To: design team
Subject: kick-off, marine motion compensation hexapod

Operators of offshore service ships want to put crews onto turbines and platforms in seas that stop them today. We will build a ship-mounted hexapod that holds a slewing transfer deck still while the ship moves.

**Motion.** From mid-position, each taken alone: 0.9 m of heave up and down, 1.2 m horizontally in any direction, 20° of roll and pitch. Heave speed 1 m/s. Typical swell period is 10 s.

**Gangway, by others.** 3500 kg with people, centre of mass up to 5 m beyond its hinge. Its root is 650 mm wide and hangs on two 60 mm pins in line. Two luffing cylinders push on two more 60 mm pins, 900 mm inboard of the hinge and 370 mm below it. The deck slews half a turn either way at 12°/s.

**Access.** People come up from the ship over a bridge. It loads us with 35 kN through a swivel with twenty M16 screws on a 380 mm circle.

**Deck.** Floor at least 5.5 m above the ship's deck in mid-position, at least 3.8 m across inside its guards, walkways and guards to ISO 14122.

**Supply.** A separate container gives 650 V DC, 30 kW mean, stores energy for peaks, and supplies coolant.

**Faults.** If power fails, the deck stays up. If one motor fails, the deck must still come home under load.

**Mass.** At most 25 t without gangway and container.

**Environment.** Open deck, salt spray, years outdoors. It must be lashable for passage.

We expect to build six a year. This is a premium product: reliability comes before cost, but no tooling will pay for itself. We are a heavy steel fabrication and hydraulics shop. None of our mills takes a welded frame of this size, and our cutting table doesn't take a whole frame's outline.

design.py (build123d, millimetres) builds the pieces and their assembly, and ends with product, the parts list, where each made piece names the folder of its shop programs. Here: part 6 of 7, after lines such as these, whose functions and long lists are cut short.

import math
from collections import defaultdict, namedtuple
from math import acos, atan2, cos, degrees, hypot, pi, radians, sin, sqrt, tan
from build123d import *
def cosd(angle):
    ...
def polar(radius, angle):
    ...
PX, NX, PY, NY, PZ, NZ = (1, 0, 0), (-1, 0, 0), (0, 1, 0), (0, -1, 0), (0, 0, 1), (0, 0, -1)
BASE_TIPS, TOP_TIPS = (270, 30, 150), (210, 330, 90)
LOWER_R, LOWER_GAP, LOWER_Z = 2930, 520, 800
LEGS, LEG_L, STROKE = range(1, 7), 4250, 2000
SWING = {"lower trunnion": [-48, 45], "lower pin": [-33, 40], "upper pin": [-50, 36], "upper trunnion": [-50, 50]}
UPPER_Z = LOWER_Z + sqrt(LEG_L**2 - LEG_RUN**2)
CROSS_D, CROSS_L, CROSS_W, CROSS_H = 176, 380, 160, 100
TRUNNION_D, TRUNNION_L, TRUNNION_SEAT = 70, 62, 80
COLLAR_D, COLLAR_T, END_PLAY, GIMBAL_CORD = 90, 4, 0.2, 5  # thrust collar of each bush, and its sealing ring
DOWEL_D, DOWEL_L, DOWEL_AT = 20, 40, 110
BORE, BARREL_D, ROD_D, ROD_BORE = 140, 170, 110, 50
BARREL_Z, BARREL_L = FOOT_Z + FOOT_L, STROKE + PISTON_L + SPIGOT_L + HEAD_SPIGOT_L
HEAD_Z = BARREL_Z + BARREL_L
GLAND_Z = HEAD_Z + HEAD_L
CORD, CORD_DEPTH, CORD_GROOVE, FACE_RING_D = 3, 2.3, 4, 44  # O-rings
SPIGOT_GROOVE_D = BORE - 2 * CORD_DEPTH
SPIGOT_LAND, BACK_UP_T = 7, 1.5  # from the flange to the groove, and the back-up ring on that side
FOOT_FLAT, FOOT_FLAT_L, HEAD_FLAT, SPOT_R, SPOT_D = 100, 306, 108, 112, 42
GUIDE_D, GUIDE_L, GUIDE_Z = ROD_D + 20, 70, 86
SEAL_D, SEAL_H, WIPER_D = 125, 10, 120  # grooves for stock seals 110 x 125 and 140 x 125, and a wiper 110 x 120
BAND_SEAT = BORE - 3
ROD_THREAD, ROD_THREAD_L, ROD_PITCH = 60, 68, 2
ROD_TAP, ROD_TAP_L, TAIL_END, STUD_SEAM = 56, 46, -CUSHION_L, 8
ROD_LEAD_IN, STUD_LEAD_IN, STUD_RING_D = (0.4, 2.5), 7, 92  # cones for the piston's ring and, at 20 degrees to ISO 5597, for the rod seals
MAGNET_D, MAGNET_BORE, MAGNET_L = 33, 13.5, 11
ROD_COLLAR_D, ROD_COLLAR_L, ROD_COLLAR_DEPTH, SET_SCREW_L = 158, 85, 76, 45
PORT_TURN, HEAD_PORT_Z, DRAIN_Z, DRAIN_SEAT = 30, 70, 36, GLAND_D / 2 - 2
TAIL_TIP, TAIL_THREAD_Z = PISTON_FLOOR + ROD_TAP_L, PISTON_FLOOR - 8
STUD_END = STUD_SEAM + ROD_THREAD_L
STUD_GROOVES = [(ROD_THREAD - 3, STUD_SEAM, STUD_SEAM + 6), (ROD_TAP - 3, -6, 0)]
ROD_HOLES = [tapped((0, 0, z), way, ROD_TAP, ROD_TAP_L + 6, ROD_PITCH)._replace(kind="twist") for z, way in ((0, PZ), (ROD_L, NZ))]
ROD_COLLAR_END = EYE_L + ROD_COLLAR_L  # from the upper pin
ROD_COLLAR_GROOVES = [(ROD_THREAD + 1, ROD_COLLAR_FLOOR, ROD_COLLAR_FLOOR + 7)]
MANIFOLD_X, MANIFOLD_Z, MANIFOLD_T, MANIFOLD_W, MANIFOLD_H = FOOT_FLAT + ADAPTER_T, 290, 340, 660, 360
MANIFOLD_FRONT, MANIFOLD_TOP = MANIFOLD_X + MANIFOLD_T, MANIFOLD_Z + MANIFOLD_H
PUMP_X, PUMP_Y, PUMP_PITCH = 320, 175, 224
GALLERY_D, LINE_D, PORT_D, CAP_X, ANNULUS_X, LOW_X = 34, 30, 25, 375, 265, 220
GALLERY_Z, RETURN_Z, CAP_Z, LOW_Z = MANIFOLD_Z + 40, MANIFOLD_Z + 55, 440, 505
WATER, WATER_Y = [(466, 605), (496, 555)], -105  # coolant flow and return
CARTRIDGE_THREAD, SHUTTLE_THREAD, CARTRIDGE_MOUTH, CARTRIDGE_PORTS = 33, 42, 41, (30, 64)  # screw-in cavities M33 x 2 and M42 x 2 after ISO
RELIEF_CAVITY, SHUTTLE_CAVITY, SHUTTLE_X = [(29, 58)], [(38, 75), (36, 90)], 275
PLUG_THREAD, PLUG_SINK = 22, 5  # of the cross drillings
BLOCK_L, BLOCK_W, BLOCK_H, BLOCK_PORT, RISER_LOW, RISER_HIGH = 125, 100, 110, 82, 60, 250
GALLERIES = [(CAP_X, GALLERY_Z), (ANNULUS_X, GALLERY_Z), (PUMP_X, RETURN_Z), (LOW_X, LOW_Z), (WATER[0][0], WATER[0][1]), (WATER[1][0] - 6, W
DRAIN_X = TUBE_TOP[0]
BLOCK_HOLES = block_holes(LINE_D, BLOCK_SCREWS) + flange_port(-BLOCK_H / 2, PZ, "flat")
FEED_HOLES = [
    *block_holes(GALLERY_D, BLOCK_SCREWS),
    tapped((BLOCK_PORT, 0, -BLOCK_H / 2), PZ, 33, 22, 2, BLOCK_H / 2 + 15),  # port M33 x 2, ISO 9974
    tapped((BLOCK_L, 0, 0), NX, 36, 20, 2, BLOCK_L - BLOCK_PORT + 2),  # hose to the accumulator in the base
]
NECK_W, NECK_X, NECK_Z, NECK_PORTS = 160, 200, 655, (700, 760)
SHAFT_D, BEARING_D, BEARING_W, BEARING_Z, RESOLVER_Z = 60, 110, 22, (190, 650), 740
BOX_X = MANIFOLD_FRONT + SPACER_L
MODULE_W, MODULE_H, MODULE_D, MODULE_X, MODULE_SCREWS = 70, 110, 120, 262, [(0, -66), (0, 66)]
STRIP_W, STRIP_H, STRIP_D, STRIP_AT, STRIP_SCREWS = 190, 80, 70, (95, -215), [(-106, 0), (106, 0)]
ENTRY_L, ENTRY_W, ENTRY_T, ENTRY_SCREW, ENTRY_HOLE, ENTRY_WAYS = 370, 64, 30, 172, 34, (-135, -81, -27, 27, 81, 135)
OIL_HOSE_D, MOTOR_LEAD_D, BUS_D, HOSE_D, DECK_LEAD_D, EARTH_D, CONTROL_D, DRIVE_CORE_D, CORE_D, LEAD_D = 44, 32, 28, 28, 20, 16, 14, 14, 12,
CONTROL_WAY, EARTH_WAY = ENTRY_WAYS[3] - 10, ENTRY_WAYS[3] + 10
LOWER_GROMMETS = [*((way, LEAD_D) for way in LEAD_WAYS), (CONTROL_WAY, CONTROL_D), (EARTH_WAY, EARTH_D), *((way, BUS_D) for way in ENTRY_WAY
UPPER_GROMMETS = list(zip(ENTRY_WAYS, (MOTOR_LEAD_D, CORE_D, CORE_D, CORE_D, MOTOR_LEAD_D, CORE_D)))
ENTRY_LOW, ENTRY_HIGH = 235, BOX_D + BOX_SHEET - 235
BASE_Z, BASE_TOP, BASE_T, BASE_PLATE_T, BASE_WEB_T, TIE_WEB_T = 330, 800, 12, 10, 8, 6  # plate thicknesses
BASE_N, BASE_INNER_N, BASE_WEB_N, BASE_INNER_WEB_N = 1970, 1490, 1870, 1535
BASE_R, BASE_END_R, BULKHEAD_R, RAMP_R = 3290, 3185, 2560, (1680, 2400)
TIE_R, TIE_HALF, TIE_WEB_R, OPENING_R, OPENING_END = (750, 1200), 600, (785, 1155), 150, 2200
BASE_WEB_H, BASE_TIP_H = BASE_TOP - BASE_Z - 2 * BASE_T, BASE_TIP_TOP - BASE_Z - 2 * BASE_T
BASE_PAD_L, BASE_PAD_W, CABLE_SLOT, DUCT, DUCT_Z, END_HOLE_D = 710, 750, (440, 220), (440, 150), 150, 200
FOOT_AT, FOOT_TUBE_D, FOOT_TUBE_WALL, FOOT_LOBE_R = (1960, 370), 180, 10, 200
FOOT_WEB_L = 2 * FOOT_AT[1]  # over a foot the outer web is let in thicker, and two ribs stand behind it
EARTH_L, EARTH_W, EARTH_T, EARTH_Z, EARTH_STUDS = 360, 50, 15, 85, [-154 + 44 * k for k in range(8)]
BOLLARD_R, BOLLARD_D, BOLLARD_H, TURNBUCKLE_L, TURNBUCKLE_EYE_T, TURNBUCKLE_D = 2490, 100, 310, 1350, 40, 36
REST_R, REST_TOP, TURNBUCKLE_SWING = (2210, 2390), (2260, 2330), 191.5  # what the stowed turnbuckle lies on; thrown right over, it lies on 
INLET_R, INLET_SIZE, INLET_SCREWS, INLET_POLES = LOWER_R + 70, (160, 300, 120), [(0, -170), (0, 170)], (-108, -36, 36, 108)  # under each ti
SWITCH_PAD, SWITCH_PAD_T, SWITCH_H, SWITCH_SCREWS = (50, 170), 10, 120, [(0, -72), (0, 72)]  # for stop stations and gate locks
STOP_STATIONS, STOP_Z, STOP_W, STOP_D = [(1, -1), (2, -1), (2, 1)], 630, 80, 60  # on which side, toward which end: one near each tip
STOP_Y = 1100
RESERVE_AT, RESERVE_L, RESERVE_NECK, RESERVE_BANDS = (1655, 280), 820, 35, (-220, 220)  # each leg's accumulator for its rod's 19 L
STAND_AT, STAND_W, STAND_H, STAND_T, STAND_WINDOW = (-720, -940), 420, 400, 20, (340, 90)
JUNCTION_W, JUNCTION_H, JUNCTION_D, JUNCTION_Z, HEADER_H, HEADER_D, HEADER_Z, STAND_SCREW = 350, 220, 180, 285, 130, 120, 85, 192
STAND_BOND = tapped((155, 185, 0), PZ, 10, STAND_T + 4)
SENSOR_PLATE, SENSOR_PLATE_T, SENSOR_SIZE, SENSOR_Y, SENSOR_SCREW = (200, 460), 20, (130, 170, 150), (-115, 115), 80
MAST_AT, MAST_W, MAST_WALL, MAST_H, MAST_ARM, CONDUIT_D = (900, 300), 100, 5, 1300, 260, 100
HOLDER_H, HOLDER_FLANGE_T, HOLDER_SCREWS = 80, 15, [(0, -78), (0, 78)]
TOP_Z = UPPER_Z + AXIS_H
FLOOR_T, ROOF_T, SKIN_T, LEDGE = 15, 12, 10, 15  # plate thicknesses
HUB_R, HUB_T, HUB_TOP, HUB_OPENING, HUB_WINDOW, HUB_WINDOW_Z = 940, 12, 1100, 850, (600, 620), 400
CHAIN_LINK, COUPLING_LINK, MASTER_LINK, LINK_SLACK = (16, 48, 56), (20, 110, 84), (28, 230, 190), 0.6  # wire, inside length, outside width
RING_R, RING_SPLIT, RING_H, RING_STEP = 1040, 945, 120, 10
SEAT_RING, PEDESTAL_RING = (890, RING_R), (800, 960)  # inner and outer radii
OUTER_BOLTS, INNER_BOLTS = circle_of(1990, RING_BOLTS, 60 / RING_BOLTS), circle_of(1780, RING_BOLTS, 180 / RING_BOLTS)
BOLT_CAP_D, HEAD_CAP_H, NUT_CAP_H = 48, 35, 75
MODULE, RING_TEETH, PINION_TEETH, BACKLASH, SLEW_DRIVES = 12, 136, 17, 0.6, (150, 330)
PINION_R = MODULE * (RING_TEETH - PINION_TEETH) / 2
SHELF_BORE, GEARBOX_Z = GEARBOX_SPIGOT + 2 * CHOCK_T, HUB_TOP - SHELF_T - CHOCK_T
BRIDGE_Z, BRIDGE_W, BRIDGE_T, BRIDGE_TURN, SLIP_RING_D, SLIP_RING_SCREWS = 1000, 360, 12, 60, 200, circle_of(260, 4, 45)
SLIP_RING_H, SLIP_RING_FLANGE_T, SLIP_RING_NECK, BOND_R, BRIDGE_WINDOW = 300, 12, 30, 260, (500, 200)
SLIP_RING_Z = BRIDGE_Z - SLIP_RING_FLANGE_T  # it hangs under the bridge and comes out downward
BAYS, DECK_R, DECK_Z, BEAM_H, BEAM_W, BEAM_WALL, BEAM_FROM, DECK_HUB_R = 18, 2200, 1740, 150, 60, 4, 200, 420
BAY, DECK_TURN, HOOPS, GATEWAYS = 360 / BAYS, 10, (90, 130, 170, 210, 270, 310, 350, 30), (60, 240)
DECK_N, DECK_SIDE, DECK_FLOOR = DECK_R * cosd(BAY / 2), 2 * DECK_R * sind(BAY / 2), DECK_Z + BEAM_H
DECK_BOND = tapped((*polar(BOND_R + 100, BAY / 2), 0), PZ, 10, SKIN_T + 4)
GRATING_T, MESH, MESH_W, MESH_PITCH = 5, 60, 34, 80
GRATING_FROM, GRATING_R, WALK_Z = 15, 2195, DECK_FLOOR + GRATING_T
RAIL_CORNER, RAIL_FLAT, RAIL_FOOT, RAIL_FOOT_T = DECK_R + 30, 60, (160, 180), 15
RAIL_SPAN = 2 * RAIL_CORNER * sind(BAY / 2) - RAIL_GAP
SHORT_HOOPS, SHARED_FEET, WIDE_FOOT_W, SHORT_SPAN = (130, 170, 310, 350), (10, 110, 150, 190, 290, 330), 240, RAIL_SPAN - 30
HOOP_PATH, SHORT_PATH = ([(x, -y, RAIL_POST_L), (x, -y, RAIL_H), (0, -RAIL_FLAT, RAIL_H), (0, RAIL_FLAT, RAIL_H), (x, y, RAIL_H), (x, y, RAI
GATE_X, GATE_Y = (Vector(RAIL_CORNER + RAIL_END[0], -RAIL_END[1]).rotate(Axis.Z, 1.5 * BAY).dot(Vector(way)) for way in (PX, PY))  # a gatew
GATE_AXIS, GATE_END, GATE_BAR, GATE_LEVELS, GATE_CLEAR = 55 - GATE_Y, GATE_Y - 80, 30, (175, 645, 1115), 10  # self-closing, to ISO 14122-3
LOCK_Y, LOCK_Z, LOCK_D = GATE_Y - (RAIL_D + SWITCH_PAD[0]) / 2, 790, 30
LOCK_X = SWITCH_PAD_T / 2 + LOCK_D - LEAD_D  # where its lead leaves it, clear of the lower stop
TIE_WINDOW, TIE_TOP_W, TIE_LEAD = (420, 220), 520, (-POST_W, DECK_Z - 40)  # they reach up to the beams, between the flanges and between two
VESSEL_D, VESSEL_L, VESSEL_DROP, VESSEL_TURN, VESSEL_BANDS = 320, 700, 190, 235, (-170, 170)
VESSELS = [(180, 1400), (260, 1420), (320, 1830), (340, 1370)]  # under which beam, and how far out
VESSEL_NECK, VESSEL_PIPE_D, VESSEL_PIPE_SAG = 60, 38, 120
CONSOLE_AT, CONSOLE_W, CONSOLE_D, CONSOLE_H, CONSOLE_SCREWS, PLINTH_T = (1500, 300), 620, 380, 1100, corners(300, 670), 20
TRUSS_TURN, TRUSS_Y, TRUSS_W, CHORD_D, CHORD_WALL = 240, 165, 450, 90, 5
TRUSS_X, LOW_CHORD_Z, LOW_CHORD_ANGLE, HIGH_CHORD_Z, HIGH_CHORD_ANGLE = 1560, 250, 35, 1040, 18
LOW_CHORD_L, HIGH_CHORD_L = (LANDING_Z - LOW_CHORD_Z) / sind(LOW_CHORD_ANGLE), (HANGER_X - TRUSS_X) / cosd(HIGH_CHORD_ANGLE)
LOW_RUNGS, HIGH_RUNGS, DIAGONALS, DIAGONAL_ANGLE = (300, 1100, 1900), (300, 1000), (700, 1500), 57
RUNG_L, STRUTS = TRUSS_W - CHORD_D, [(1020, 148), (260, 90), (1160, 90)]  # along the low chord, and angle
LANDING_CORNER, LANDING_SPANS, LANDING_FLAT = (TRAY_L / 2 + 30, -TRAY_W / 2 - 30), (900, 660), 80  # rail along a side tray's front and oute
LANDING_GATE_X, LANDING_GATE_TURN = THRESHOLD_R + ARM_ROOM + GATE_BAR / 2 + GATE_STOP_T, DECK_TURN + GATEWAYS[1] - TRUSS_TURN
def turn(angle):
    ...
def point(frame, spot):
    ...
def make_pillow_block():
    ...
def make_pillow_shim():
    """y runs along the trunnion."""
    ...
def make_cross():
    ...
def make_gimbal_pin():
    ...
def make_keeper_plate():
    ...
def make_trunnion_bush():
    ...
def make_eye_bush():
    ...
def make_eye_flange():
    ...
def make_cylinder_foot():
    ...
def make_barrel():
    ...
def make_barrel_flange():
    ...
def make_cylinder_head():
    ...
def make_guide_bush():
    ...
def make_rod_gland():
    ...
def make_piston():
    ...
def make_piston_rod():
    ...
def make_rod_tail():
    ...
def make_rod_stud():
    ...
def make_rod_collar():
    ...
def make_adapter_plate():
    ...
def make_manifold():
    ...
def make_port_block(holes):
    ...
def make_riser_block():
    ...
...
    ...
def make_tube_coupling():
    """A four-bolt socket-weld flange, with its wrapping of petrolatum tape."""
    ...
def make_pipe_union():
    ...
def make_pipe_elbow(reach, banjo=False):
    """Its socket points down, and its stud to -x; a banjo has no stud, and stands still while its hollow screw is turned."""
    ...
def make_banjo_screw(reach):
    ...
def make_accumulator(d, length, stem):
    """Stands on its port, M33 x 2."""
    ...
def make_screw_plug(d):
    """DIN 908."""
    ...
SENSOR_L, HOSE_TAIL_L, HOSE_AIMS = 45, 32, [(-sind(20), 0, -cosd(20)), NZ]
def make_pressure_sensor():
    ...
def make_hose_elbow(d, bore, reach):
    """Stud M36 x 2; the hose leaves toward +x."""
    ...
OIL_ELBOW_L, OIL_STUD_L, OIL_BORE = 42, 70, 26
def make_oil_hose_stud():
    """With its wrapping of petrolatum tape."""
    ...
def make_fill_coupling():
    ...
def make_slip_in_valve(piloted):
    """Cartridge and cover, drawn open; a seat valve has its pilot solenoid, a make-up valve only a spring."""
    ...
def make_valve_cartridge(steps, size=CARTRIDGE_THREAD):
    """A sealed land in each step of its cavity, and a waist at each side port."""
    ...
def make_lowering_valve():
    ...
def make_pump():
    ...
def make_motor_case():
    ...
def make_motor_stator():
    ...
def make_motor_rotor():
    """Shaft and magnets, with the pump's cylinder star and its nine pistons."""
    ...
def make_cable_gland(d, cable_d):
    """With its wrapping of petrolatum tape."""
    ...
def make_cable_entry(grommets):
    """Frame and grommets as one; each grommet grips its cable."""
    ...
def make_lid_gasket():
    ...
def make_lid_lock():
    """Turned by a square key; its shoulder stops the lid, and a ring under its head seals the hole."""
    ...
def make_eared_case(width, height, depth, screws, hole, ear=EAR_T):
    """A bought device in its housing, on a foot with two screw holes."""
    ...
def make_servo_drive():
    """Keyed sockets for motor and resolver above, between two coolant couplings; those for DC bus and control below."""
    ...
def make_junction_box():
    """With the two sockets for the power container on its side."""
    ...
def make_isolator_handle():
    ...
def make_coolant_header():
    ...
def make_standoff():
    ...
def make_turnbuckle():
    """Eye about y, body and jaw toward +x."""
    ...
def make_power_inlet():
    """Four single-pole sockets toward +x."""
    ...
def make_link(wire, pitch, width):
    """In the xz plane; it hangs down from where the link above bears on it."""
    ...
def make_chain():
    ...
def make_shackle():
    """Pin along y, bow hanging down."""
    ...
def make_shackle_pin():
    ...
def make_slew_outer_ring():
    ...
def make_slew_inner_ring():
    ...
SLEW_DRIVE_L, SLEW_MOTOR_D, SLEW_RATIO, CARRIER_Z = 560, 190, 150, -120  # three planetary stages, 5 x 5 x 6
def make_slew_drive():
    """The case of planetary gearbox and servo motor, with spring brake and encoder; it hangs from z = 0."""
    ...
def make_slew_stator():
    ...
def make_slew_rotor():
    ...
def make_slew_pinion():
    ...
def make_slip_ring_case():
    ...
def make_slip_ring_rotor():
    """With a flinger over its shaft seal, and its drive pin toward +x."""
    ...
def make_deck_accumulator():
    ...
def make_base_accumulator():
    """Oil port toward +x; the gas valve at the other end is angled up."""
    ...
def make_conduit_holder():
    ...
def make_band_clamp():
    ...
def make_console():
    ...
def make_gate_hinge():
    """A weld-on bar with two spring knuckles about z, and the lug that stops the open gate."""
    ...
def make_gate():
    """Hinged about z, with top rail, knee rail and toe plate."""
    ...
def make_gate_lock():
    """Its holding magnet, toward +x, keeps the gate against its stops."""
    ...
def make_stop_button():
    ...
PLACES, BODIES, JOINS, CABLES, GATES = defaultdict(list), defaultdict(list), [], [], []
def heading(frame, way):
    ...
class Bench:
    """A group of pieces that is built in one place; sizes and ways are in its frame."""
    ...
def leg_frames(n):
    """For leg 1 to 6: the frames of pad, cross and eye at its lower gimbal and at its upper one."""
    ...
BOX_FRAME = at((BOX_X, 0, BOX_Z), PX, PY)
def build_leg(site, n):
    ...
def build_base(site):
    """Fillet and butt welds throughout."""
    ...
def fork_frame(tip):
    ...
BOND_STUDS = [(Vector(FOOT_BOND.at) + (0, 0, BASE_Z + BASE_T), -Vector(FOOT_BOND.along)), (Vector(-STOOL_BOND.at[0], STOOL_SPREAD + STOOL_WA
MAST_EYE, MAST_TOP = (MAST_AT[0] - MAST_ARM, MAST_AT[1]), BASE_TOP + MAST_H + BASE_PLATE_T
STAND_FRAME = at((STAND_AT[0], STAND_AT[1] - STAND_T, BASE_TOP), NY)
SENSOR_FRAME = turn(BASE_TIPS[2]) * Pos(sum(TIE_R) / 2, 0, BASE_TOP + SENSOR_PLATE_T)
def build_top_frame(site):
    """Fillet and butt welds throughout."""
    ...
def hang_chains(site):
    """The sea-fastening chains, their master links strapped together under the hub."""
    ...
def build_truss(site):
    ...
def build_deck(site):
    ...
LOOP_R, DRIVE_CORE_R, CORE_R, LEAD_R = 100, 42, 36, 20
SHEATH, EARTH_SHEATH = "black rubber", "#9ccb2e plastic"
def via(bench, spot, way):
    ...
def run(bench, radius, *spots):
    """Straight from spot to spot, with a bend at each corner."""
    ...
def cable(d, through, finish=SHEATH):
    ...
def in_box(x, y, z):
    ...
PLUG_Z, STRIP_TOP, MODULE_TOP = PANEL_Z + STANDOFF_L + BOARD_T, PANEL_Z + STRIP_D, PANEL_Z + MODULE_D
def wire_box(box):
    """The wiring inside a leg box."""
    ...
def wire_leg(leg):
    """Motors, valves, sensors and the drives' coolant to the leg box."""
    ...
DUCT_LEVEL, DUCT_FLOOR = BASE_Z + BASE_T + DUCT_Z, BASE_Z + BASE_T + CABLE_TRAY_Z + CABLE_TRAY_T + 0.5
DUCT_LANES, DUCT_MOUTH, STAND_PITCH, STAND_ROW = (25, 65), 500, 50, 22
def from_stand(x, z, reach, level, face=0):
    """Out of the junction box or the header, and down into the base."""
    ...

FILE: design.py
def feed_leg(site, leg, n):
    """Control and coolant come along the tray, the DC cores from the tip's inlet; with the earth they go up the slot in the pad, and in a free loop over the gimbal."""
    side, column = (1, -1)[n % 2], (3.5 - n) * STAND_PITCH
    tip = site.moved(turn(BASE_TIPS[(n - 1) // 2]))
    sling = 95  # where the loops leave the leg, from its lower pin

    def to_slot(start, lane, r, level):
        round_post = [(start, lane), (BOLLARD_R - 3 * BOLLARD_D, lane), (BOLLARD_R, lane + BOLLARD_D / 2), (LOWER_R + r, lane)]
        return [point(tip.frame, spot) for spot in (*((x, side * y, level) for x, y in round_post), (LOWER_R + r, side * lane, LOWER_Z))]

    def to_strip(way):
        entry = [(BOX_X, way - 110 * side, sling), (BOX_X + ENTRY_LOW, way, sling)]
        return run(leg, LOOP_R, *entry, in_box(way, STRIP_AT[1] + 15, ENTRY_LOW), in_box(way, STRIP_AT[1] + 15, STRIP_TOP))

    level = DUCT_FLOOR + CONTROL_D / 2
    drop = from_stand(column, JUNCTION_Z + STAND_ROW, -360 - STAND_ROW, level)
    cable(CONTROL_D, run(site, LOOP_R, *drop, *to_slot(DUCT_MOUTH, DUCT_LANES[0], 10, level)) + to_strip(CONTROL_WAY))
    for r, way in zip((INLET_R - 20, INLET_R + 20), ENTRY_WAYS[4:]):
        cable(BUS_D, run(tip, 0, *((r, side * DUCT_LANES[1], z) for z in (BASE_Z, LOWER_Z))) + to_strip(way))

    stud, hole = BASE_END_R + BASE_PLATE_T + EARTH_T + 8, DUCT_LEVEL + 60
    bond = [(stud, BASE_Z + BASE_T + EARTH_Z), (stud + 60, BASE_Z + BASE_T + EARTH_Z), (stud + 60, hole), (LOWER_R + 140, hole), (LOWER_R + 140, LOWER_Z)]
    cable(EARTH_D, run(tip, 50, *((r, side * EARTH_STUDS[4], z) for r, z in bond)) + to_strip(EARTH_WAY), EARTH_SHEATH)

    level, tail = DUCT_FLOOR + CONTROL_D + HOSE_D / 2, -MANIFOLD_W / 2 - HOSE_TAIL_L
    for (x, z), aim, row, lane in zip(GALLERIES[4:], HOSE_AIMS, (1, -1), DUCT_LANES):
        port = column, HEADER_Z + row * STAND_ROW
        drop, start = from_stand(*port, -270 - row * STAND_ROW, level), DUCT_MOUTH
        if n <= 2:  # out of the header's front, and over the accumulator
            drop, start = from_stand(*port, 265 + 30 * n + 30 * row, BASE_TOP - 108, HEADER_D), OPENING_END - 200
            drop.append((side * lane, *drop[-1][1:]))
        end, bend = (Vector(x, tail, z) + Vector(aim) * far for far in (HOSE_TAIL_L, LOOP_R))
        round_leg = [(bend.X - 10, tail, MANIFOLD_Z)] if side > 0 else [(bend.X - 50, PUMP_Y, sling), (bend.X - 10, tail, sling)]
        cable(HOSE_D, run(site, 3 * HOSE_D, *drop, *to_slot(start, lane, -50, level)) + run(leg, LOOP_R, *round_leg, bend, end))

    r, y, z = RESERVE_AT[0] + RESERVE_L / 2 + RESERVE_NECK + OIL_ELBOW_L, side * RESERVE_AT[1], BASE_Z + VESSEL_DROP + OIL_ELBOW_L
    bight = via(tip, (r, y, z), PZ) + via(tip, (r - 110, y + side * 50, z + 380), PZ) + via(tip, (r + 100, y + side * 150, z + 570), PX)
    cable(OIL_HOSE_D, bight + via(leg, (FOOT_FLAT - BLOCK_L - OIL_STUD_L, -PUMP_Y, LOW_Z), PX))


def feed_deck(site):
    """Up the mast, through the hanging conduit to the slip ring, and from there to slew drives and console."""
    tip, top = site.moved(turn(BASE_TIPS[1])), site.moved(Pos(0, 0, TOP_Z), "top frame")
    mouth, over, bight = (*MAST_EYE, MAST_TOP + HOLDER_H), MAST_TOP + 2 * HOLDER_H, BASE_TOP + 380
    hanging = run(tip, 3.4 * CONDUIT_D, mouth, (*MAST_EYE, bight), (0, 0, bight), (0, 0, MAST_TOP)) + run(top, 0, (0, 0, 0), (0, 0, SLIP_RING_Z))
    cable(CONDUIT_D, hanging)
    lane = DUCT[0] / 2 - 70
    mast = [(DUCT_MOUTH, lane, DUCT_LEVEL), (MAST_AT[0], lane, DUCT_LEVEL), (*MAST_AT, DUCT_LEVEL), (*MAST_AT, over), (*MAST_EYE, over), mouth]
    drop = from_stand(0, JUNCTION_Z, -430, DUCT_LEVEL + 90)
    cable(DECK_LEAD_D, run(site, 3.5 * DECK_LEAD_D, *drop, *(point(tip.frame, spot) for spot in mast)) + hanging[1:])
    for a in SLEW_DRIVES:
        ring, motor = BRIDGE_Z + BRIDGE_T + 25, GEARBOX_Z - 400
        cable(CONTROL_D, run(top.moved(turn(a)), LOOP_R, (SLIP_RING_D / 2, 0, ring), (BRIDGE_W, 0, ring), (BRIDGE_W, 0, motor), (PINION_R - SLEW_MOTOR_D / 2, 0, motor)))
    bay, neck = top.moved(turn(DECK_TURN + CONSOLE_AT[1] + BAY / 2), "deck"), SLIP_RING_Z + SLIP_RING_H + SLIP_RING_NECK / 2
    opening = min(GRATING_MESH, key=lambda spot: (Vector(spot) - Vector(polar(CONSOLE_AT[0], -BAY / 2))).length)
    under = [(45, 0, neck), (DECK_HUB_R + 150, 0, neck), (DECK_HUB_R + 150, 0, DECK_Z + 30), (*opening, DECK_Z + 30), (*opening, DECK_FLOOR + GRATING_T + PLINTH_T)]
    cable(CONTROL_D, run(bay, LOOP_R, *under))
    stud, deck_stud, deck = BRIDGE_Z + BRIDGE_T + 7, hypot(*DECK_BOND.at[:2]), top.moved(turn(DECK_TURN), "deck")
    cable(CORE_D, run(top.moved(turn(BRIDGE_TURN)), CORE_R, (SLIP_RING_D / 2, 0, stud + 60), (BOND_R, 0, stud + 60), (BOND_R, 0, stud)), EARTH_SHEATH)
    cable(CORE_D, run(deck.moved(turn(BAY / 2)), CORE_R, (45, 0, neck), (deck_stud, 0, neck), (deck_stud, 0, DECK_Z - SKIN_T - 7)), EARTH_SHEATH)


def pipe_vessels(site):
    """The gangway's accumulators: three on one pipe, and a hose from the fourth to the middle of the deck."""
    deck = site.moved(Pos(0, 0, TOP_Z + DECK_Z - SKIN_T - VESSEL_DROP) * turn(DECK_TURN), "deck")
    ports = [[Vector(polar(r, a)) + Vector(polar(VESSEL_L / 2 + VESSEL_NECK + out, VESSEL_TURN)) for out in (0, 220)] for a, r in VESSELS]
    corner, low = Vector(polar(2050, 280)), lambda r, a, sag=VESSEL_PIPE_SAG: (*polar(r, a), -sag)
    cable(VESSEL_PIPE_D, run(deck, 3 * VESSEL_PIPE_D, *ports[3], corner, *ports[1][::-1]), BRIGHT)
    cable(VESSEL_PIPE_D, run(deck, 3 * VESSEL_PIPE_D, *ports[2], low(1690, 298), low(1400, 289), low(1730, 268), (corner + ports[1][1]) / 2), BRIGHT)
    loop = [low(1950, 186), low(1700, 180, VESSEL_DROP), low(1100, 186, VESSEL_DROP), low(DECK_HUB_R - 70, 190, VESSEL_DROP), low(DECK_HUB_R - 70, 190, -VESSEL_DROP)]
    cable(HOSE_D, run(deck, LOOP_R, *ports[0], *loop))


def wire_guards(site):
    """Stop stations to the junction box, round the base's lower flange; gate locks to the slip ring."""
    under = BASE_Z - BASE_PLATE_T - CORE_D
    for column, (k, s) in enumerate(STOP_STATIONS):
        n, y = BASE_WEB_N + SWITCH_PAD_T + STOP_D / 2, s * STOP_Y
        down = [(n, y, STOP_Z - SWITCH_H / 2), (n, y, BASE_Z + 150), (BASE_N + 15, y, BASE_Z + 60), (BASE_N + 15, y, under), (BASE_INNER_N, s * LOOP_R, under), (DUCT_MOUTH, s * LOOP_R, under)]
        drop = from_stand((column + 0.5) * STAND_PITCH, JUNCTION_Z - STAND_ROW, STAND_ROW - 360, under)
        cable(CORE_D, run(site, CORE_R, *(point(turn(TOP_TIPS[k]), spot) for spot in down), *drop[::-1]))
    lock, below, neck = WALK_Z + GRATING_T + LOCK_Z - SWITCH_H / 2, WALK_Z - 70, SLIP_RING_Z + SLIP_RING_H + SLIP_RING_NECK / 2
    for a in GATEWAYS:
        x, (y, z) = GATE_X + LOCK_X, TIE_LEAD
        spots = [(x, -LOCK_Y, lock), (x, -LOCK_Y, below), (x, y, below), (x, y, z), (DECK_HUB_R + 30, y, z), (DECK_HUB_R + 30, y, neck), (*polar(45, -15), neck)]
        cable(LEAD_D, run(site.moved(Pos(0, 0, TOP_Z) * turn(DECK_TURN + a), "deck"), LEAD_R, *spots))
    x, y, _ = point(turn(LANDING_GATE_TURN), (LANDING_GATE_X - LOCK_X, LOCK_Y))
    strut, beside = chord_point(False, STRUTS[2][0], CHORD_D), TRUSS_Y + (TRUSS_W + CHORD_D) / 2 + LEAD_D
    down = [(u, beside + out, z) for (u, z), out in (((strut[0], below), 0), (on_chord(False, strut[0], 0), 0), (chord_point(False, 150), 0), (chord_point(False, 30), CHORD_D / 2), (chord_point(False, -450), CHORD_D / 2))]
    into_hub = [(HUB_OPENING - 150, 0, -LEAD_D), (HUB_OPENING - 150, 0, SLIP_RING_Z - 60), (120, 0, SLIP_RING_Z - 60), (120, 0, SLIP_RING_Z)]
    cable(LEAD_D, run(site.moved(Pos(0, 0, TOP_Z) * turn(TRUSS_TURN), "top frame"), LEAD_R, (x, y, lock), (x, y, below), *down, *into_hub))


def lay_cables(site, chain_ends):
    for n in LEGS:
        leg = site.moved(leg_frames(n)[0][2], f"barrel {n}")
        wire_box(leg.moved(BOX_FRAME))
        wire_leg(leg)
        feed_leg(site, leg, n)
    for y, row in zip(SENSOR_Y, (-1, 1)):
        out = [point(STAND_FRAME, (-3.1 * STAND_PITCH, JUNCTION_Z + row * STAND_ROW, z)) for z in (0, -500)]
        cable(CORE_D, run(site, LOOP_R, *out, *(point(SENSOR_FRAME, (x, y, SENSOR_SIZE[2] / 2)) for x in (-300, -SENSOR_SIZE[0] / 2))))
    x, z, _ = STAND_BOND.at
    cable(CORE_D, run(site.moved(STAND_FRAME), CORE_R, (x, JUNCTION_Z, 0), (x, JUNCTION_Z, -80), (x, z, -80), (x, z, -STAND_T - 7)), EARTH_SHEATH)
    feed_deck(site)
    pipe_vessels(site)
    wire_guards(site)
    for a in TOP_TIPS:
        foot = site.moved(turn(a) * Pos(*FOOT_AT, 0))
        (high, out), (low, _) = BOND_STUDS
        cable(CORE_D, via(foot, high + out * 8, (1, -0.5, 0)) + via(foot, (FOOT_LOBE_R + 70, 0, BASE_Z), (0, 1, -1.5)) + via(foot, low + (0, 8, 0), (-1, -0.6, 0.5)), EARTH_SHEATH)
    top = site.moved(body="top frame")
    for a, b in zip(chain_ends, [*chain_ends[1:], chain_ends[0]]):
        cable(CONTROL_D, run(top, 0, a.position, b.position), "#3a1f1c plastic")  # lashing between the master links
    cable(CONTROL_D, run(top, 0, chain_ends[2].position, chain_ends[2].position - (0, 0, 280)), "#3a1f1c plastic")  # its free end


def copies(piece, shape):
    return [place * shape for place in PLACES[piece]]


def made(name, material, finish, **more):
    return {name: {"folder": name.lower().replace(" ", "_"), "material": material, "finish": finish, **more}}


def bought(name, material, finish, grams, **more):
    return {"bought": name, "material": material, "finish": finish, "grams": grams, **more}


def thread(male, d, pitch, start, end):
    return {"male": male, "d": d, "pitch": pitch, "from": list(start), "to": list(end)}


def stud(d, pitch, length):
    return thread(True, d, pitch, (0, 0, 0), (0, 0, -length))


def tapped_threads(holes):
    return [thread(False, h.thread, h.pitch, h.at, Vector(h.at) + Vector(h.along) * h.thread_depth) for h in holes]


def leg_joints(n):
    """Two hinges below, the cylinder, and the upper pin; the upper trunnions close the loops."""
    (_, low_cross, low_eye), (_, _, high_eye) = leg_frames(n)
    hinge = lambda name, on, moves, frame, axis: {"name": f"{name} {n}", "type": "hinge", "on": on, "moves": moves, "at": list(frame.position), "axis": heading(frame, axis), "range": SWING[name]}
    return [
        hinge("lower trunnion", "base", f"lower cross {n}", low_cross, NX),
        hinge("lower pin", f"lower cross {n}", f"barrel {n}", low_eye, PY),
        {"name": f"leg {n}", "type": "turn-slide", "on": f"barrel {n}", "moves": f"rod {n}", "at": point(low_eye, (0, 0, GLAND_Z)), "axis": heading(low_eye, PZ), "range": {"slide": [-STROKE / 2, STROKE / 2]}},
        hinge("upper pin", f"rod {n}", f"upper cross {n}", high_eye, PY),
    ]


def gate_joint(k):
    way = GATES[k - 1]
    return {"name": f"gate {k}", "type": "hinge", "on": way.body, "moves": f"gate {k}", "at": point(way.frame, (0, GATE_AXIS, GATE_LEVELS[2] - 45)), "axis": NZ, "range": [0, 90], "holds_by": [f"Gate hinge-{k}", f"Gate-{k}"]}

def turnbuckle_joint(k):
    """It lies loose on its pin, and is lifted 64 degrees to its chain."""
    fork = fork_frame(BASE_TIPS[k - 1])
    return {"name": f"turnbuckle {k}", "type": "hinge", "on": "base", "moves": f"turnbuckle {k}", "at": list(fork.position), "axis": heading(fork, PY), "range": [0, TURNBUCKLE_SWING], "slack": True}


def upper_trunnion(n, end=0):
    """The axis of an upper cross, at its middle or in its inner or outer bush."""
    pad = leg_frames(n)[1][0]
    return {"at": point(pad, (end * (CROSS_L + TRUNNION_L) / 2, 0, 0)), "axis": heading(pad, PX)}


def oil_ways(n):
    """From a pump's two ports to the rooms under and over the piston."""
    leg, wall = leg_frames(n)[0][2], (BORE + ROD_D) / 4
    ends = ((CAP_X, BARREL_Z + 100), (ANNULUS_X, HEAD_Z - 100))
    return [{"of": "oil", "bar": 250, "in": point(leg, (x, PUMP_Y, MANIFOLD_TOP - 20)), "out": point(leg, (wall, 0, z))} for x, z in ends]


def strokes(surge=0, sway=0, heave=0, roll=0, pitch=0, yaw=0, slew=0):
    """The six leg travels that give the top frame this pose."""
    pose = Pos(surge, sway, UPPER_Z + heave) * Rot(roll, pitch, yaw) * Pos(0, 0, -UPPER_Z)
    spans = {n: (pose * leg_frames(n)[1][0]).position - leg_frames(n)[0][0].position for n in LEGS}
    return {**{f"leg {n}.slide": round(span.length - LEG_L) for n, span in spans.items()}, "slew": slew}


S235, S355, S460, C45, ALLOY, STAINLESS = "mild steel S235", "structural steel S355", "structural steel S460", "steel C45", "alloy steel 42CrMo4", "stainless steel 316"
ALUMINIUM, BRONZE, ACETAL, NITRILE = "aluminium 6061-T6", "phosphor bronze", "acetal (POM)", "rubber NBR"
WHITE, BLUE, GREY, OCHRE, LIME, YELLOW = "#f1f1ed paint", "#1745ad paint", "#8b9096 paint", "#b9782c paint", "#a9d63c paint", "#d9a21b paint"
BLACK, RUBBER, BRIGHT, ZINC = "black plastic", "black rubber", "stainless steel", "zinc steel"
PUMP_UNIT = "electrohydrostatic pump unit: radial piston pump 190 cm3, 250 bar, case 25 bar, with captive port seals, on a liquid-cooled servo motor 400 N m rated, 560 N m peak, 2500 rpm, with resolver"
SLEWING_RING = "four-point ball slewing bearing 2080 x 1613 x 130, 136 inner teeth of module 12"
CHOCKING = "steel-filled epoxy chocking resin, 160 MPa, poured in place"
SLEW_UNIT = "planetary slew gear motor 150:1, 3500 N m rated, 7000 N m peak, 6 kW, with its own drive, spring brake, absolute encoder and 17-tooth pinion"
SLIP_RING = "sealed marine slip ring IP67 with drive pin, 24 ways, 690 V 63 A and Ethernet"
SLING = "grade 10 lashing chain 16 x 48 with bow shackle, coupling links and master link"
JUNCTION = "marine control junction box IP66, with the deck's 25 A DC isolator and fuses, cable transit and sockets for the power container"
CONSOLE = "operator console IP66, 24 V, with two-channel emergency stop and signal lamp"
STOP_UNIT = "two-channel emergency stop station IP66, 24 V"
GATE_UNIT = "self-closing safety gate 800 x 1100 to ISO 14122-3, with toe plate and weld-on spring hinge"

if __name__ == "__main__":
    site = Bench("ship", "base", Location())
    build_base(site)
    for n in LEGS:
        build_leg(site, n)
    build_top_frame(site)
    build_truss(site)
    build_deck(site)
    lay_cables(site, hang_chains(site))

    assembly = Compound(children=[
        *copies("Pillow block", make_pillow_block()),  # Pillow block
        *copies("Pillow shim", make_pillow_shim()),  # Pillow shim
        *copies("Cross", make_cross()),  # Cross
        *copies("Gimbal pin", make_gimbal_pin()),  # Gimbal pin
        *copies("Keeper plate", make_keeper_plate()),  # Keeper plate
        *copies("Trunnion bush", make_trunnion_bush()),  # Trunnion bush
        *copies("Eye bush", make_eye_bush()),  # Eye bush
        *copies("Eye flange", make_eye_flange()),  # Eye flange
        *copies("Cylinder foot", make_cylinder_foot()),  # Cylinder foot
        *copies("Barrel", make_barrel()),  # Barrel
        *copies("Barrel flange", make_barrel_flange()),  # Barrel flange
        *copies("Cylinder head", make_cylinder_head()),  # Cylinder head
        *copies("Guide bush", make_guide_bush()),  # Guide bush
        *copies("Rod gland", make_rod_gland()),  # Rod gland
        *copies("Piston", make_piston()),  # Piston
        *copies("Piston rod", make_piston_rod()),  # Piston rod
        *copies("Rod tail", make_rod_tail()),  # Rod tail
        *copies("Rod stud", make_rod_stud()),  # Rod stud
        *copies("Rod collar", make_rod_collar()),  # Rod collar
        *copies("Adapter plate", make_adapter_plate()),  # Adapter plate
        *copies("Manifold", make_manifold()),  # Manifold
        *copies("Port block", make_port_block(BLOCK_HOLES)),  # Port block
        *copies("Feed block", make_port_block(FEED_HOLES)),  # Feed block
        *copies("Riser block", make_riser_block()),  # Riser block
        *copies("Side tube", make_side_tube()),  # Side tube
        *copies("Drain pipe", make_drain_pipe()),  # Drain pipe
        *copies("Coolant flow pipe", make_coolant_pipe(0)),  # Coolant flow pipe
        *copies("Coolant return pipe", make_coolant_pipe(1)),  # Coolant return pipe
        *copies("Clamp lug", make_clamp_lug()),  # Clamp lug
        *copies("Clamp half", make_clamp_half()),  # Clamp half
        *copies("Clamp cover", make_clamp_cover()),  # Clamp cover
        *copies("Box spacer", make_box_spacer()),  # Box spacer
        *copies("Box shell", make_box_shell()),  # Box shell
        *copies("Box end", make_box_end()),  # Box end
        *copies("Box rim", make_box_rim()),  # Box rim
        *copies("Box lid", make_box_lid()),  # Box lid
        *copies("Mounting panel", make_mounting_panel()),  # Mounting panel
        *copies("Leg board", make_leg_board()),  # Leg board
        *copies("Base lower flange", make_base_side_flange(True)),  # Base lower flange
        *copies("Base upper flange", make_base_side_flange(False)),  # Base upper flange
        *copies("Base tie flange", make_base_tie_flange()),  # Base tie flange
        *copies("Base fork flange", make_base_fork_flange(False)),  # Base fork flange
        *copies("Base ramp flange", make_base_fork_flange(True)),  # Base ramp flange
        *copies("Lower tip flange", make_base_tip_flange(False)),  # Lower tip flange
        *copies("Upper tip flange", make_base_tip_flange(True)),  # Upper tip flange
        *copies("Base inner web", make_base_web(BASE_INNER_WEB_N, BULKHEAD_R)),  # Base inner web
        *copies("Base outer web", make_base_web(BASE_WEB_N, BASE_END_R)),  # Base outer web
        *copies("Short outer web", make_base_web(BASE_WEB_N, BASE_END_R, start=FOOT_WEB_L)),  # Short outer web
        *copies("Foot web", make_foot_web()),  # Foot web
        *copies("Long tie web", make_base_bulkhead(TIE_WEB_R[0], BASE_INNER_WEB_N, BASE_WEB_H, TIE_WEB_T)),  # Long tie web
        *copies("Short tie web", make_base_bulkhead(TIE_WEB_R[1], BASE_INNER_WEB_N, BASE_WEB_H, TIE_WEB_T)),  # Short tie web
        *copies("Base bulkhead", make_base_bulkhead(BULKHEAD_R, BASE_WEB_N, BASE_TIP_H)),  # Base bulkhead
        *copies("Base end plate", make_base_end_plate()),  # Base end plate
        *copies("Base pad", make_base_pad()),  # Base pad
        *copies("Tip post", make_tip_post()),  # Tip post
        *copies("Foot tube", make_foot_tube()),  # Foot tube
        *copies("Foot rib", make_foot_rib()),  # Foot rib
        *copies("Foot side", make_foot_side()),  # Foot side
        *copies("Cable tray", make_cable_tray()),  # Cable tray
        *copies("Accumulator bearer", make_accumulator_bearer()),  # Accumulator bearer
        *copies("Stool sole", make_stool_sole()),  # Stool sole
        *copies("Stool cheek", make_stool_cheek()),  # Stool cheek
        *copies("Stool web", make_stool_web()),  # Stool web
        *copies("Stool cap", make_stool_cap()),  # Stool cap
        *copies("Earth bar", make_earth_bar()),  # Earth bar
        *copies("Lashing post", make_lashing_post()),  # Lashing post
        *copies("Turnbuckle rest", make_turnbuckle_rest()),  # Turnbuckle rest
        *copies("Switch pad", make_switch_pad()),  # Switch pad
        *copies("Equipment stand", make_equipment_stand()),  # Equipment stand
        *copies("Sensor plate", make_sensor_plate()),  # Sensor plate
        *copies("Mast", make_mast()),  # Mast
        *copies("Mast arm", make_mast_arm()),  # Mast arm
        *copies("Arm floor", make_arm_floor()),  # Arm floor
        *copies("Hub floor", make_hub_floor()),  # Hub floor
        *copies("Arm crown", make_crown_plate(ROOT_ANGLE)),  # Arm crown
        *copies("Side crown", make_crown_plate(60 - ROOT_ANGLE)),  # Side crown
        *copies("Hub shell", make_hub_shell()),  # Hub shell
        *copies("Arm web", make_arm_web()),  # Arm web
        *copies("Tip web", make_tip_web()),  # Tip web
        *copies("Arm roof", make_arm_roof()),  # Arm roof
        *copies("Tip roof", make_tip_roof()),  # Tip roof
        *copies("Nose plate", make_nose_plate()),  # Nose plate
        *copies("Tip rib", make_tip_rib()),  # Tip rib
        *copies("Top pad", make_top_pad()),  # Top pad
        *copies("Chain lug", make_chain_lug()),  # Chain lug
        *copies("Tie loop", make_tie_loop()),  # Tie loop
        *copies("Ring seat", make_ring_flange(SEAT_RING, OUTER_BOLTS)),  # Ring seat
        *copies("Pedestal ring", make_ring_flange(PEDESTAL_RING, INNER_BOLTS)),  # Pedestal ring
        *copies("Drive shelf", make_drive_shelf()),  # Drive shelf
        *copies("Hub bridge", make_hub_bridge()),  # Hub bridge
        *copies("Deck post", make_deck_post()),  # Deck post
        *copies("Post cap", make_post_cap()),  # Post cap
        *copies("Deck beam", make_deck_beam()),  # Deck beam
        *copies("Rim beam", make_rim_beam()),  # Rim beam
        *copies("Deck brace", make_deck_brace()),  # Deck brace
        *copies("Slip ring driver", make_slip_ring_driver()),  # Slip ring driver
        *copies("Deck hub", make_deck_hub()),  # Deck hub
        *copies("Grating", make_grating()),  # Grating
        *copies("Threshold", make_threshold()),  # Threshold
        *copies("Gate stop", make_gate_stop()),  # Gate stop
        *copies("Gangway cheek", make_gangway_cheek()),  # Gangway cheek
        *copies("Cheek tail", make_cheek_tail()),  # Cheek tail
        *copies("Cheek flange", make_cheek_flange()),  # Cheek flange
        *copies("Cheek stiffener", make_cheek_stiffener()),  # Cheek stiffener
        *copies("Cheek boss", make_cheek_boss()),  # Cheek boss
        *copies("Root tie", make_cheek_tie(False)),  # Root tie
        *copies("Nose tie", make_cheek_tie(True)),  # Nose tie
        *copies("Kick plate", make_kick_plate()),  # Kick plate
        *copies("Rail hoop", make_rail_hoop(HOOP_PATH)),  # Rail hoop
        *copies("Short rail hoop", make_rail_hoop(SHORT_PATH)),  # Short rail hoop
        *copies("Rail foot", make_rail_foot(RAIL_FOOT[1])),  # Rail foot
        *copies("Wide rail foot", make_rail_foot(WIDE_FOOT_W)),  # Wide rail foot
        *copies("Rail post", make_rail_post()),  # Rail post
        *copies("Stanchion", make_stanchion()),  # Stanchion
        *copies("Knee rail", make_knee_rail(RAIL_SPAN)),  # Knee rail
        *copies("Short knee rail", make_knee_rail(SHORT_SPAN)),  # Short knee rail
        *copies("Vessel rail", make_vessel_rail()),  # Vessel rail
        *copies("Console plinth", make_console_plinth()),  # Console plinth
        *copies("Low chord", make_chord(LOW_CHORD_L, LOW_CHORD_ANGLE - 90)),  # Low chord
        *copies("High chord", make_chord(HIGH_CHORD_L, HIGH_CHORD_ANGLE)),  # High chord
        *copies("Chord flange", make_chord_flange(False)),  # Chord flange
        *copies("Gusset flange", make_chord_flange(True)),  # Gusset flange
        *copies("Web gusset", make_gusset(False, 0)),  # Web gusset
        *copies("Hub gusset", make_gusset(False, 1)),  # Hub gusset
        *copies("Short crown gusset", make_gusset(True, 0)),  # Short crown gusset
        *copies("Long crown gusset", make_gusset(True, 1)),  # Long crown gusset
        *copies("Root rib", make_root_rib()),  # Root rib
        *copies("Chord stub", make_chord_stub()),  # Chord stub
        *copies("Rung", make_truss_brace(RUNG_L)),  # Rung
        *copies("Diagonal", make_truss_brace(RUNG_L / cosd(DIAGONAL_ANGLE), DIAGONAL_ANGLE, DIAGONAL_ANGLE)),  # Diagonal
        *copies("Long strut", make_truss_brace(*strut_cuts(1))),  # Long strut
        *copies("Raking strut", make_truss_brace(*strut_cuts(0))),  # Raking strut
        *copies("Short strut", make_truss_brace(*strut_cuts(2))),  # Short strut
        *copies("Swivel plate", make_swivel_plate()),  # Swivel plate
        *copies("Hanger plate", make_hanger_plate()),  # Hanger plate
        *copies("Swivel seat", make_swivel_seat()),  # Swivel seat
        *copies("Swivel mesh", make_swivel_mesh()),  # Swivel mesh
        *copies("Tail rib", make_landing_rib(TAIL_RIB)),  # Tail rib
        *copies("Web rib", make_landing_rib(WEB_RIB)),  # Web rib
        *copies("Nose rib", make_landing_rib(NOSE_RIB)),  # Nose rib
        *copies("Inner bearer", make_landing_bearer(0)),  # Inner bearer
        *copies("Outer bearer", make_landing_bearer(1)),  # Outer bearer
        *copies("Apron", make_apron()),  # Apron
        *copies("Landing tray", make_landing_tray()),  # Landing tray
        *copies("Left landing hoop", make_landing_hoop(1)),  # Left landing hoop
        *copies("Right landing hoop", make_landing_hoop(-1)),  # Right landing hoop
        *copies("Front knee rail", make_knee_rail(LANDING_SPANS[0])),  # Front knee rail
        *copies("End knee rail", make_knee_rail(LANDING_SPANS[1])),  # End knee rail
        *copies("Left rear rail", make_rear_rail(1)),  # Left rear rail
        *copies("Right rear rail", make_rear_rail(-1)),  # Right rear rail
        *copies("Left knee rail", make_knee_rail(rear_span(1))),  # Left knee rail
        *copies("Right knee rail", make_knee_rail(rear_span(-1))),  # Right knee rail
        *copies("Front toe plate", make_toe_plate("Front toe plate")),  # Front toe plate
        *copies("End toe plate", make_toe_plate("End toe plate")),  # End toe plate
        *copies("Left toe plate", make_toe_plate("Left toe plate")),  # Left toe plate
        *copies("Right toe plate", make_toe_plate("Right toe plate")),  # Right toe plate
        *copies("Landing guard", make_landing_guard()),  # Landing guard
        *copies("Guard bar", make_guard_bar()),  # Guard bar
        *copies("Guard pad", make_guard_pad()),  # Guard pad
        *copies("Screw M3x6", make_cap_screw(3, 6)),  # Screw M3x6
        *copies("Screw M6x12", make_cap_screw(6, 12)),  # Screw M6x12
        *copies("Screw M6x40", make_cap_screw(6, 40)),  # Screw M6x40
        *copies("Screw M10x70", make_cap_screw(10, 70)),  # Screw M10x70
        *copies("Screw M10x140", make_cap_screw(10, 140)),  # Screw M10x140
        *copies("Screw M12x45", make_cap_screw(12, 45)),  # Screw M12x45
        *copies("Screw M12x50", make_cap_screw(12, 50)),  # Screw M12x50
        *copies("Screw M12x60", make_cap_screw(12, 60)),  # Screw M12x60
        *copies("Screw M12x70", make_cap_screw(12, 70)),  # Screw M12x70
        *copies("Screw M12x90", make_cap_screw(12, 90)),  # Screw M12x90
        *copies("Screw M16x50", make_cap_screw(16, 50)),  # Screw M16x50
        *copies("Screw M16x60", make_cap_screw(16, 60)),  # Screw M16x60
        *copies("Screw M20x110", make_cap_screw(20, 110)),  # Screw M20x110
        *copies("Bolt M10x12", make_hex_bolt(10, 12)),  # Bolt M10x12
        *copies("Bolt M10x25", make_hex_bolt(10, 25)),  # Bolt M10x25
        *copies("Bolt M10x90", make_hex_bolt(10, 90)),  # Bolt M10x90
        *copies("Bolt M12x25", make_hex_bolt(12, 25)),  # Bolt M12x25
        *copies("Bolt M12x55", make_hex_bolt(12, 55)),  # Bolt M12x55
        *copies("Bolt M20x80", make_hex_bolt(20, 80)),  # Bolt M20x80
        *copies("Bolt M20x120", make_hex_bolt(20, 120)),  # Bolt M20x120
        *copies("Bolt M24x40", make_hex_bolt(24, 40)),  # Bolt M24x40
        *copies("Ring bolt", make_hex_bolt(24, 80)),  # Ring bolt
        *copies("Bolt M24x190", make_hex_bolt(24, 190)),  # Bolt M24x190
        *copies("Ring nut", make_ring_nut()),  # Ring nut
        *copies("Head cap", make_bolt_cap(HEAD_CAP_H)),  # Head cap
        *copies("Nut cap", make_bolt_cap(NUT_CAP_H)),  # Nut cap
        *copies("Lock nut M6", make_lock_nut(6)),  # Lock nut M6
        *copies("Lock nut M8", make_lock_nut(8)),  # Lock nut M8
        *copies("Dowel", make_plain_pin(DOWEL_D, DOWEL_L)),  # Dowel
        *copies("Set screw M12x45", make_plain_pin(12, -SET_SCREW_L)),  # Set screw M12x45
        *copies("Gimbal seal", make_o_ring(COLLAR_D, GIMBAL_CORD)),  # Gimbal seal
        *copies("Eye seal", make_o_ring(80, CORD)),  # Eye seal
        *copies("Port ring", make_o_ring(FACE_RING_D - 2 * CORD, CORD)),  # Port ring
        *copies("Spigot ring", make_o_ring(BORE - 5, CORD)),  # Spigot ring
        *copies("Gland ring", make_o_ring(GUIDE_D + 1, CORD)),  # Gland ring
        *copies("Piston ring", make_o_ring(ROD_D - 1, CORD)),  # Piston ring
        *copies("Stud ring", make_o_ring(STUD_RING_D - 2 * CORD, CORD)),  # Stud ring
        *copies("Back-up ring", make_split_ring(SPIGOT_GROOVE_D, BACK_UP_T)),  # Back-up ring
        *copies("Rod seal", make_rod_seal()),  # Rod seal
        *copies("Wiper", make_plain_ring(ROD_D - 1.4, WIPER_D, 6)),  # Wiper
        *copies("Piston seal", make_plain_ring(SEAL_D, BORE + 2, 11.5)),  # Piston seal
        *copies("Wear band", make_split_ring(BAND_SEAT, 14.8)),  # Wear band
        *copies("Position magnet", make_plain_ring(MAGNET_BORE, MAGNET_D, MAGNET_L)),  # Position magnet
        *copies("Circlip", make_internal_circlip_ring()),  # Circlip
        *copies("Grease nipple", make_grease_nipple_nipple()),  # Grease nipple
        *copies("Earth stud", make_earth_stud()),  # Earth stud
        *copies("Box vent", make_box_vent()),  # Box vent
        *copies("Stroke probe", make_stroke_probe()),  # Stroke probe
        *copies("Eye bolt", make_eye_bolt()),  # Eye bolt
        *copies("Tube coupling", make_tube_coupling()),  # Tube coupling
        *copies("Pipe union", make_pipe_union()),  # Pipe union
        *copies("Drain elbow", make_pipe_elbow(DRAIN_X - DRAIN_SEAT)),  # Drain elbow
        *copies("Coolant elbow", make_pipe_elbow(-WATER_Y - NECK_W / 2, banjo=True)),  # Coolant elbow
        *copies("Banjo screw", make_banjo_screw(-WATER_Y - NECK_W / 2)),  # Banjo screw
        *copies("Leg accumulator", make_accumulator(110, 400, 160)),  # Leg accumulator
        *copies("Base accumulator", make_base_accumulator()),  # Base accumulator
        *copies("Oil hose stud", make_oil_hose_stud()),  # Oil hose stud
        *copies("Oil hose elbow", make_hose_elbow(OIL_HOSE_D, OIL_BORE, OIL_ELBOW_L)),  # Oil hose elbow
        *copies("Fill coupling", make_fill_coupling()),  # Fill coupling
        *copies("Gallery plug", make_screw_plug(36)),  # Gallery plug
        *copies("Cross plug", make_screw_plug(PLUG_THREAD)),  # Cross plug
        *copies("Pressure sensor", make_pressure_sensor()),  # Pressure sensor
        *copies("Hose tail", make_hose_elbow(HOSE_D, 16, HOSE_TAIL_L)),  # Hose tail
        *copies("Seat valve", make_slip_in_valve(True)),  # Seat valve
        *copies("Make-up valve", make_slip_in_valve(False)),  # Make-up valve
        *copies("Shuttle cartridge", make_valve_cartridge(SHUTTLE_CAVITY, SHUTTLE_THREAD)),  # Shuttle cartridge
        *copies("Relief cartridge", make_valve_cartridge(RELIEF_CAVITY)),  # Relief cartridge
        *copies("Lowering valve", make_lowering_valve()),  # Lowering valve
        *copies("Pump", make_pump()),  # Pump
        *copies("Motor case", make_motor_case()),  # Motor case
        *copies("Motor stator", make_motor_stator()),  # Motor stator
        *copies("Motor rotor", make_motor_rotor()),  # Motor rotor
        *copies("Resolver", make_plain_ring(SHAFT_D + 1, BEARING_D, 25)),  # Resolver
        *copies("Motor bearing", make_plain_ring(SHAFT_D, BEARING_D, BEARING_W)),  # Motor bearing
        *copies("Power gland", make_cable_gland(40, MOTOR_LEAD_D)),  # Power gland
        *copies("Signal gland", make_cable_gland(20, CORE_D)),  # Signal gland
        *copies("Lower cable entry", make_cable_entry(LOWER_GROMMETS)),  # Lower cable entry
        *copies("Upper cable entry", make_cable_entry(UPPER_GROMMETS)),  # Upper cable entry
        *copies("Lid gasket", make_lid_gasket()),  # Lid gasket
        *copies("Lid lock", make_lid_lock()),  # Lid lock
        *copies("Servo drive", make_servo_drive()),  # Servo drive
        *copies("Converter", make_eared_case(MODULE_W, MODULE_H, MODULE_D, MODULE_SCREWS, 6.6)),  # Converter
        *copies("Safety relay", make_eared_case(MODULE_W, MODULE_H, MODULE_D, MODULE_SCREWS, 6.6)),  # Safety relay
        *copies("Terminal strip", make_eared_case(STRIP_W, STRIP_H, STRIP_D, STRIP_SCREWS, 6.6)),  # Terminal strip
        *copies("Standoff", make_standoff()),  # Standoff
        *copies("Junction box", make_junction_box()),  # Junction box
        *copies("Isolator handle", make_isolator_handle()),  # Isolator handle
        *copies("Coolant header", make_coolant_header()),  # Coolant header
        *copies("Chiller coupling", make_oil_hose_stud()),  # Chiller coupling
        *copies("Expansion vessel", make_accumulator(130, 440, 110)),  # Expansion vessel
        *copies("Motion sensor", make_eared_case(*SENSOR_SIZE, [(-SENSOR_SCREW, 0), (SENSOR_SCREW, 0)], 13.5, 10)),  # Motion sensor
        *copies("Conduit holder", make_conduit_holder()),  # Conduit holder
        *copies("Turnbuckle", make_turnbuckle()),  # Turnbuckle
        *copies("Shackle", make_shackle()),  # Shackle
        *copies("Coupling link", make_link(*COUPLING_LINK)),  # Coupling link
        *copies("Chain", make_chain()),  # Chain
        *copies("Master link", make_link(*MASTER_LINK)),  # Master link
        *copies("Shackle pin", make_shackle_pin()),  # Shackle pin
        *copies("Slewing ring outer", make_slew_outer_ring()),  # Slewing ring outer
        *copies("Slewing ring inner", make_slew_inner_ring()),  # Slewing ring inner
        *copies("Seat chock", make_ring_chock(RING_SPLIT, RING_R, OUTER_BOLTS)),  # Seat chock
        *copies("Pedestal chock", make_ring_chock(PEDESTAL_RING[0] + 35, RING_SPLIT - 1, INNER_BOLTS)),  # Pedestal chock
        *copies("Drive chock", make_drive_chock()),  # Drive chock
        *copies("Slew drive", make_slew_drive()),  # Slew drive
        *copies("Slew stator", make_slew_stator()),  # Slew stator
        *copies("Slew rotor", make_slew_rotor()),  # Slew rotor
        *copies("Slew pinion", make_slew_pinion()),  # Slew pinion
        *copies("Slip ring case", make_slip_ring_case()),  # Slip ring case
        *copies("Slip ring rotor", make_slip_ring_rotor()),  # Slip ring rotor
        *copies("Deck accumulator", make_deck_accumulator()),  # Deck accumulator
        *copies("Band clamp", make_band_clamp()),  # Band clamp
        *copies("Console", make_console()),  # Console
        *copies("Stop button", make_stop_button()),  # Stop button
        *copies("Stop station", make_eared_case(STOP_W, SWITCH_H, STOP_D, SWITCH_SCREWS, 6.6)),  # Stop station
        *copies("Station button", make_stop_button()),  # Station button
        *copies("Power inlet", make_power_inlet()),  # Power inlet
        *copies("Gate hinge", make_gate_hinge()),  # Gate hinge
        *copies("Gate", make_gate()),  # Gate
        *copies("Gate lock", make_gate_lock()),  # Gate lock
    ])

    product = {
        "name": "Marine motion compensation hexapod",
        "yearly": 6,
        # Screws and bolts from M10 up are class 10.9 in zinc flake, preloaded, set in thread locker and painted over; port threads seal by a captive ring
        # Where steel lies on or is screwed into aluminium, it is set in isolating paste
        "pieces": {
            **made("Pillow block", S355, WHITE),
            **made("Pillow shim", STAINLESS, BRIGHT),
            **made("Cross", ALLOY, WHITE),
            **made("Gimbal pin", ALLOY, WHITE),
            **made("Keeper plate", STAINLESS, "dark grey paint"),
            **made("Trunnion bush", BRONZE, "bronze"),
            **made("Eye bush", BRONZE, "bronze"),
            **made("Eye flange", S355, BLUE),
            **made("Cylinder foot", S355, BLUE),
            **made("Barrel", S355, BLUE),
            **made("Barrel flange", S355, BLUE),
            **made("Cylinder head", S355, BLUE),
            **made("Guide bush", BRONZE, "bronze"),
            **made("Rod gland", S355, BLUE),
            **made("Piston", C45, "steel"),
            **made("Piston rod", STAINLESS, "#202226 chrome", threads=tapped_threads(ROD_HOLES)),

            **made("Rod tail", ALLOY, "steel", threads=[thread(True, ROD_TAP, ROD_PITCH, (0, 0, TAIL_THREAD_Z), (0, 0, TAIL_TIP))]),
            **made("Rod stud", ALLOY, "nickel", threads=[thread(True, ROD_THREAD, ROD_PITCH, (0, 0, STUD_GROOVES[0][2]), (0, 0, STUD_END)), thread(True, ROD_TAP, ROD_PITCH, (0, 0, STUD_GROOVES[1][1]), (0, 0, -ROD_TAP_L))]),
            **made("Rod collar", S355, BLUE, threads=[thread(False, ROD_THREAD, ROD_PITCH, (0, 0, ROD_COLLAR_END), (0, 0, ROD_COLLAR_GROOVES[0][2]))]),
            **made("Adapter plate", S355, BLUE),
            **made("Manifold", ALUMINIUM, WHITE),  # from forged billet, in the alloy of 210 bar blocks, which salt doesn't stress-crack
            **made("Port block", S355, BLUE),
            **made("Feed block", S355, BLUE),
            **made("Riser block", S355, BLUE),
            **made("Side tube", S355, BLUE),
            **made("Drain pipe", STAINLESS, BRIGHT),
            **made("Coolant flow pipe", STAINLESS, BRIGHT),
            **made("Coolant return pipe", STAINLESS, BRIGHT),
            **made("Clamp lug", S355, BLUE),
            **made("Clamp half", ACETAL, "#1d5a55 plastic"),
            **made("Clamp cover", STAINLESS, WHITE),
            **made("Box spacer", ALUMINIUM, "aluminium"),
            **made("Box shell", STAINLESS, WHITE),
            **made("Box end", STAINLESS, WHITE),
            **made("Box rim", STAINLESS, WHITE),
            **made("Box lid", STAINLESS, WHITE),
            **made("Mounting panel", S235, ZINC),
            **made("Leg board", "FR4", "green plastic"),
            **made("Base lower flange", S355, WHITE),
            **made("Base upper flange", S355, WHITE),
            **made("Base tie flange", S355, WHITE),
            **made("Base fork flange", S355, WHITE),
            **made("Base ramp flange", S355, WHITE),
            **made("Lower tip flange", S355, WHITE),
            **made("Upper tip flange", S355, WHITE),
            **made("Base inner web", S355, WHITE),
            **made("Base outer web", S355, WHITE),
            **made("Short outer web", S355, WHITE),
            **made("Foot web", S355, WHITE),
            **made("Long tie web", S355, WHITE),
            **made("Short tie web", S355, WHITE),
            **made("Base bulkhead", S355, WHITE),
            **made("Base end plate", S355, WHITE),
            **made("Base pad", S355, WHITE),
            **made("Tip post", S355, WHITE),
            **made("Foot tube", S355, WHITE),
            **made("Foot rib", S355, WHITE),
            **made("Foot side", S355, WHITE),
            **made("Cable tray", S355, WHITE),
            **made("Accumulator bearer", S355, WHITE),
            **made("Stool sole", S355, GREY),
            **made("Stool cheek", S355, GREY),
            **made("Stool web", S355, GREY),
            **made("Stool cap", S355, GREY),
            **made("Earth bar", "copper", "tin"),
            **made("Lashing post", S355, WHITE),
            **made("Turnbuckle rest", S355, "black paint"),
            **made("Switch pad", S355, WHITE),
            **made("Equipment stand", S355, WHITE),
            **made("Sensor plate", S355, WHITE),
            **made("Mast", S355, WHITE),
            **made("Mast arm", S355, WHITE),
            **made("Arm floor", S355, WHITE),
            **made("Hub floor", S355, WHITE),
            **made("Arm crown", S355, WHITE),
            **made("Side crown", S355, WHITE),
            **made("Hub shell", S355, WHITE),
            **made("Arm web", S355, WHITE),
            **made("Tip web", S355, WHITE),
            **made("Arm roof", S355, WHITE),
            **made("Tip roof", S355, WHITE),
            **made("Nose plate", S355, WHITE),
            **made("Tip rib", S355, WHITE),
            **made("Top pad", S355, WHITE),
            **made("Chain lug", S355, WHITE),
            **made("Tie loop", S355, YELLOW),
            **made("Ring seat", S355, WHITE),
            **made("Pedestal ring", S355, WHITE),
            **made("Drive shelf", S355, WHITE),
            **made("Hub bridge", S355, WHITE),
            **made("Deck post", S355, WHITE),
            **made("Post cap", S355, WHITE),
            **made("Deck beam", S355, WHITE),
            **made("Rim beam", S355, WHITE),
            **made("Deck brace", S355, WHITE),
            **made("Slip ring driver", S355, WHITE),
            **made("Deck hub", S355, WHITE),
            **made("Grating", S235, GREY),
            **made("Threshold", S355, GREY),
            **made("Gate stop", S355, WHITE),
            **made("Gangway cheek", S460, WHITE),
            **made("Cheek tail", S355, WHITE),
            **made("Cheek flange", S460, WHITE),
            **made("Cheek stiffener", S460, WHITE),
            **made("Cheek boss", S355, WHITE),
            **made("Root tie", S355, WHITE),
            **made("Nose tie", S355, WHITE),
            **made("Kick plate", S235, WHITE),
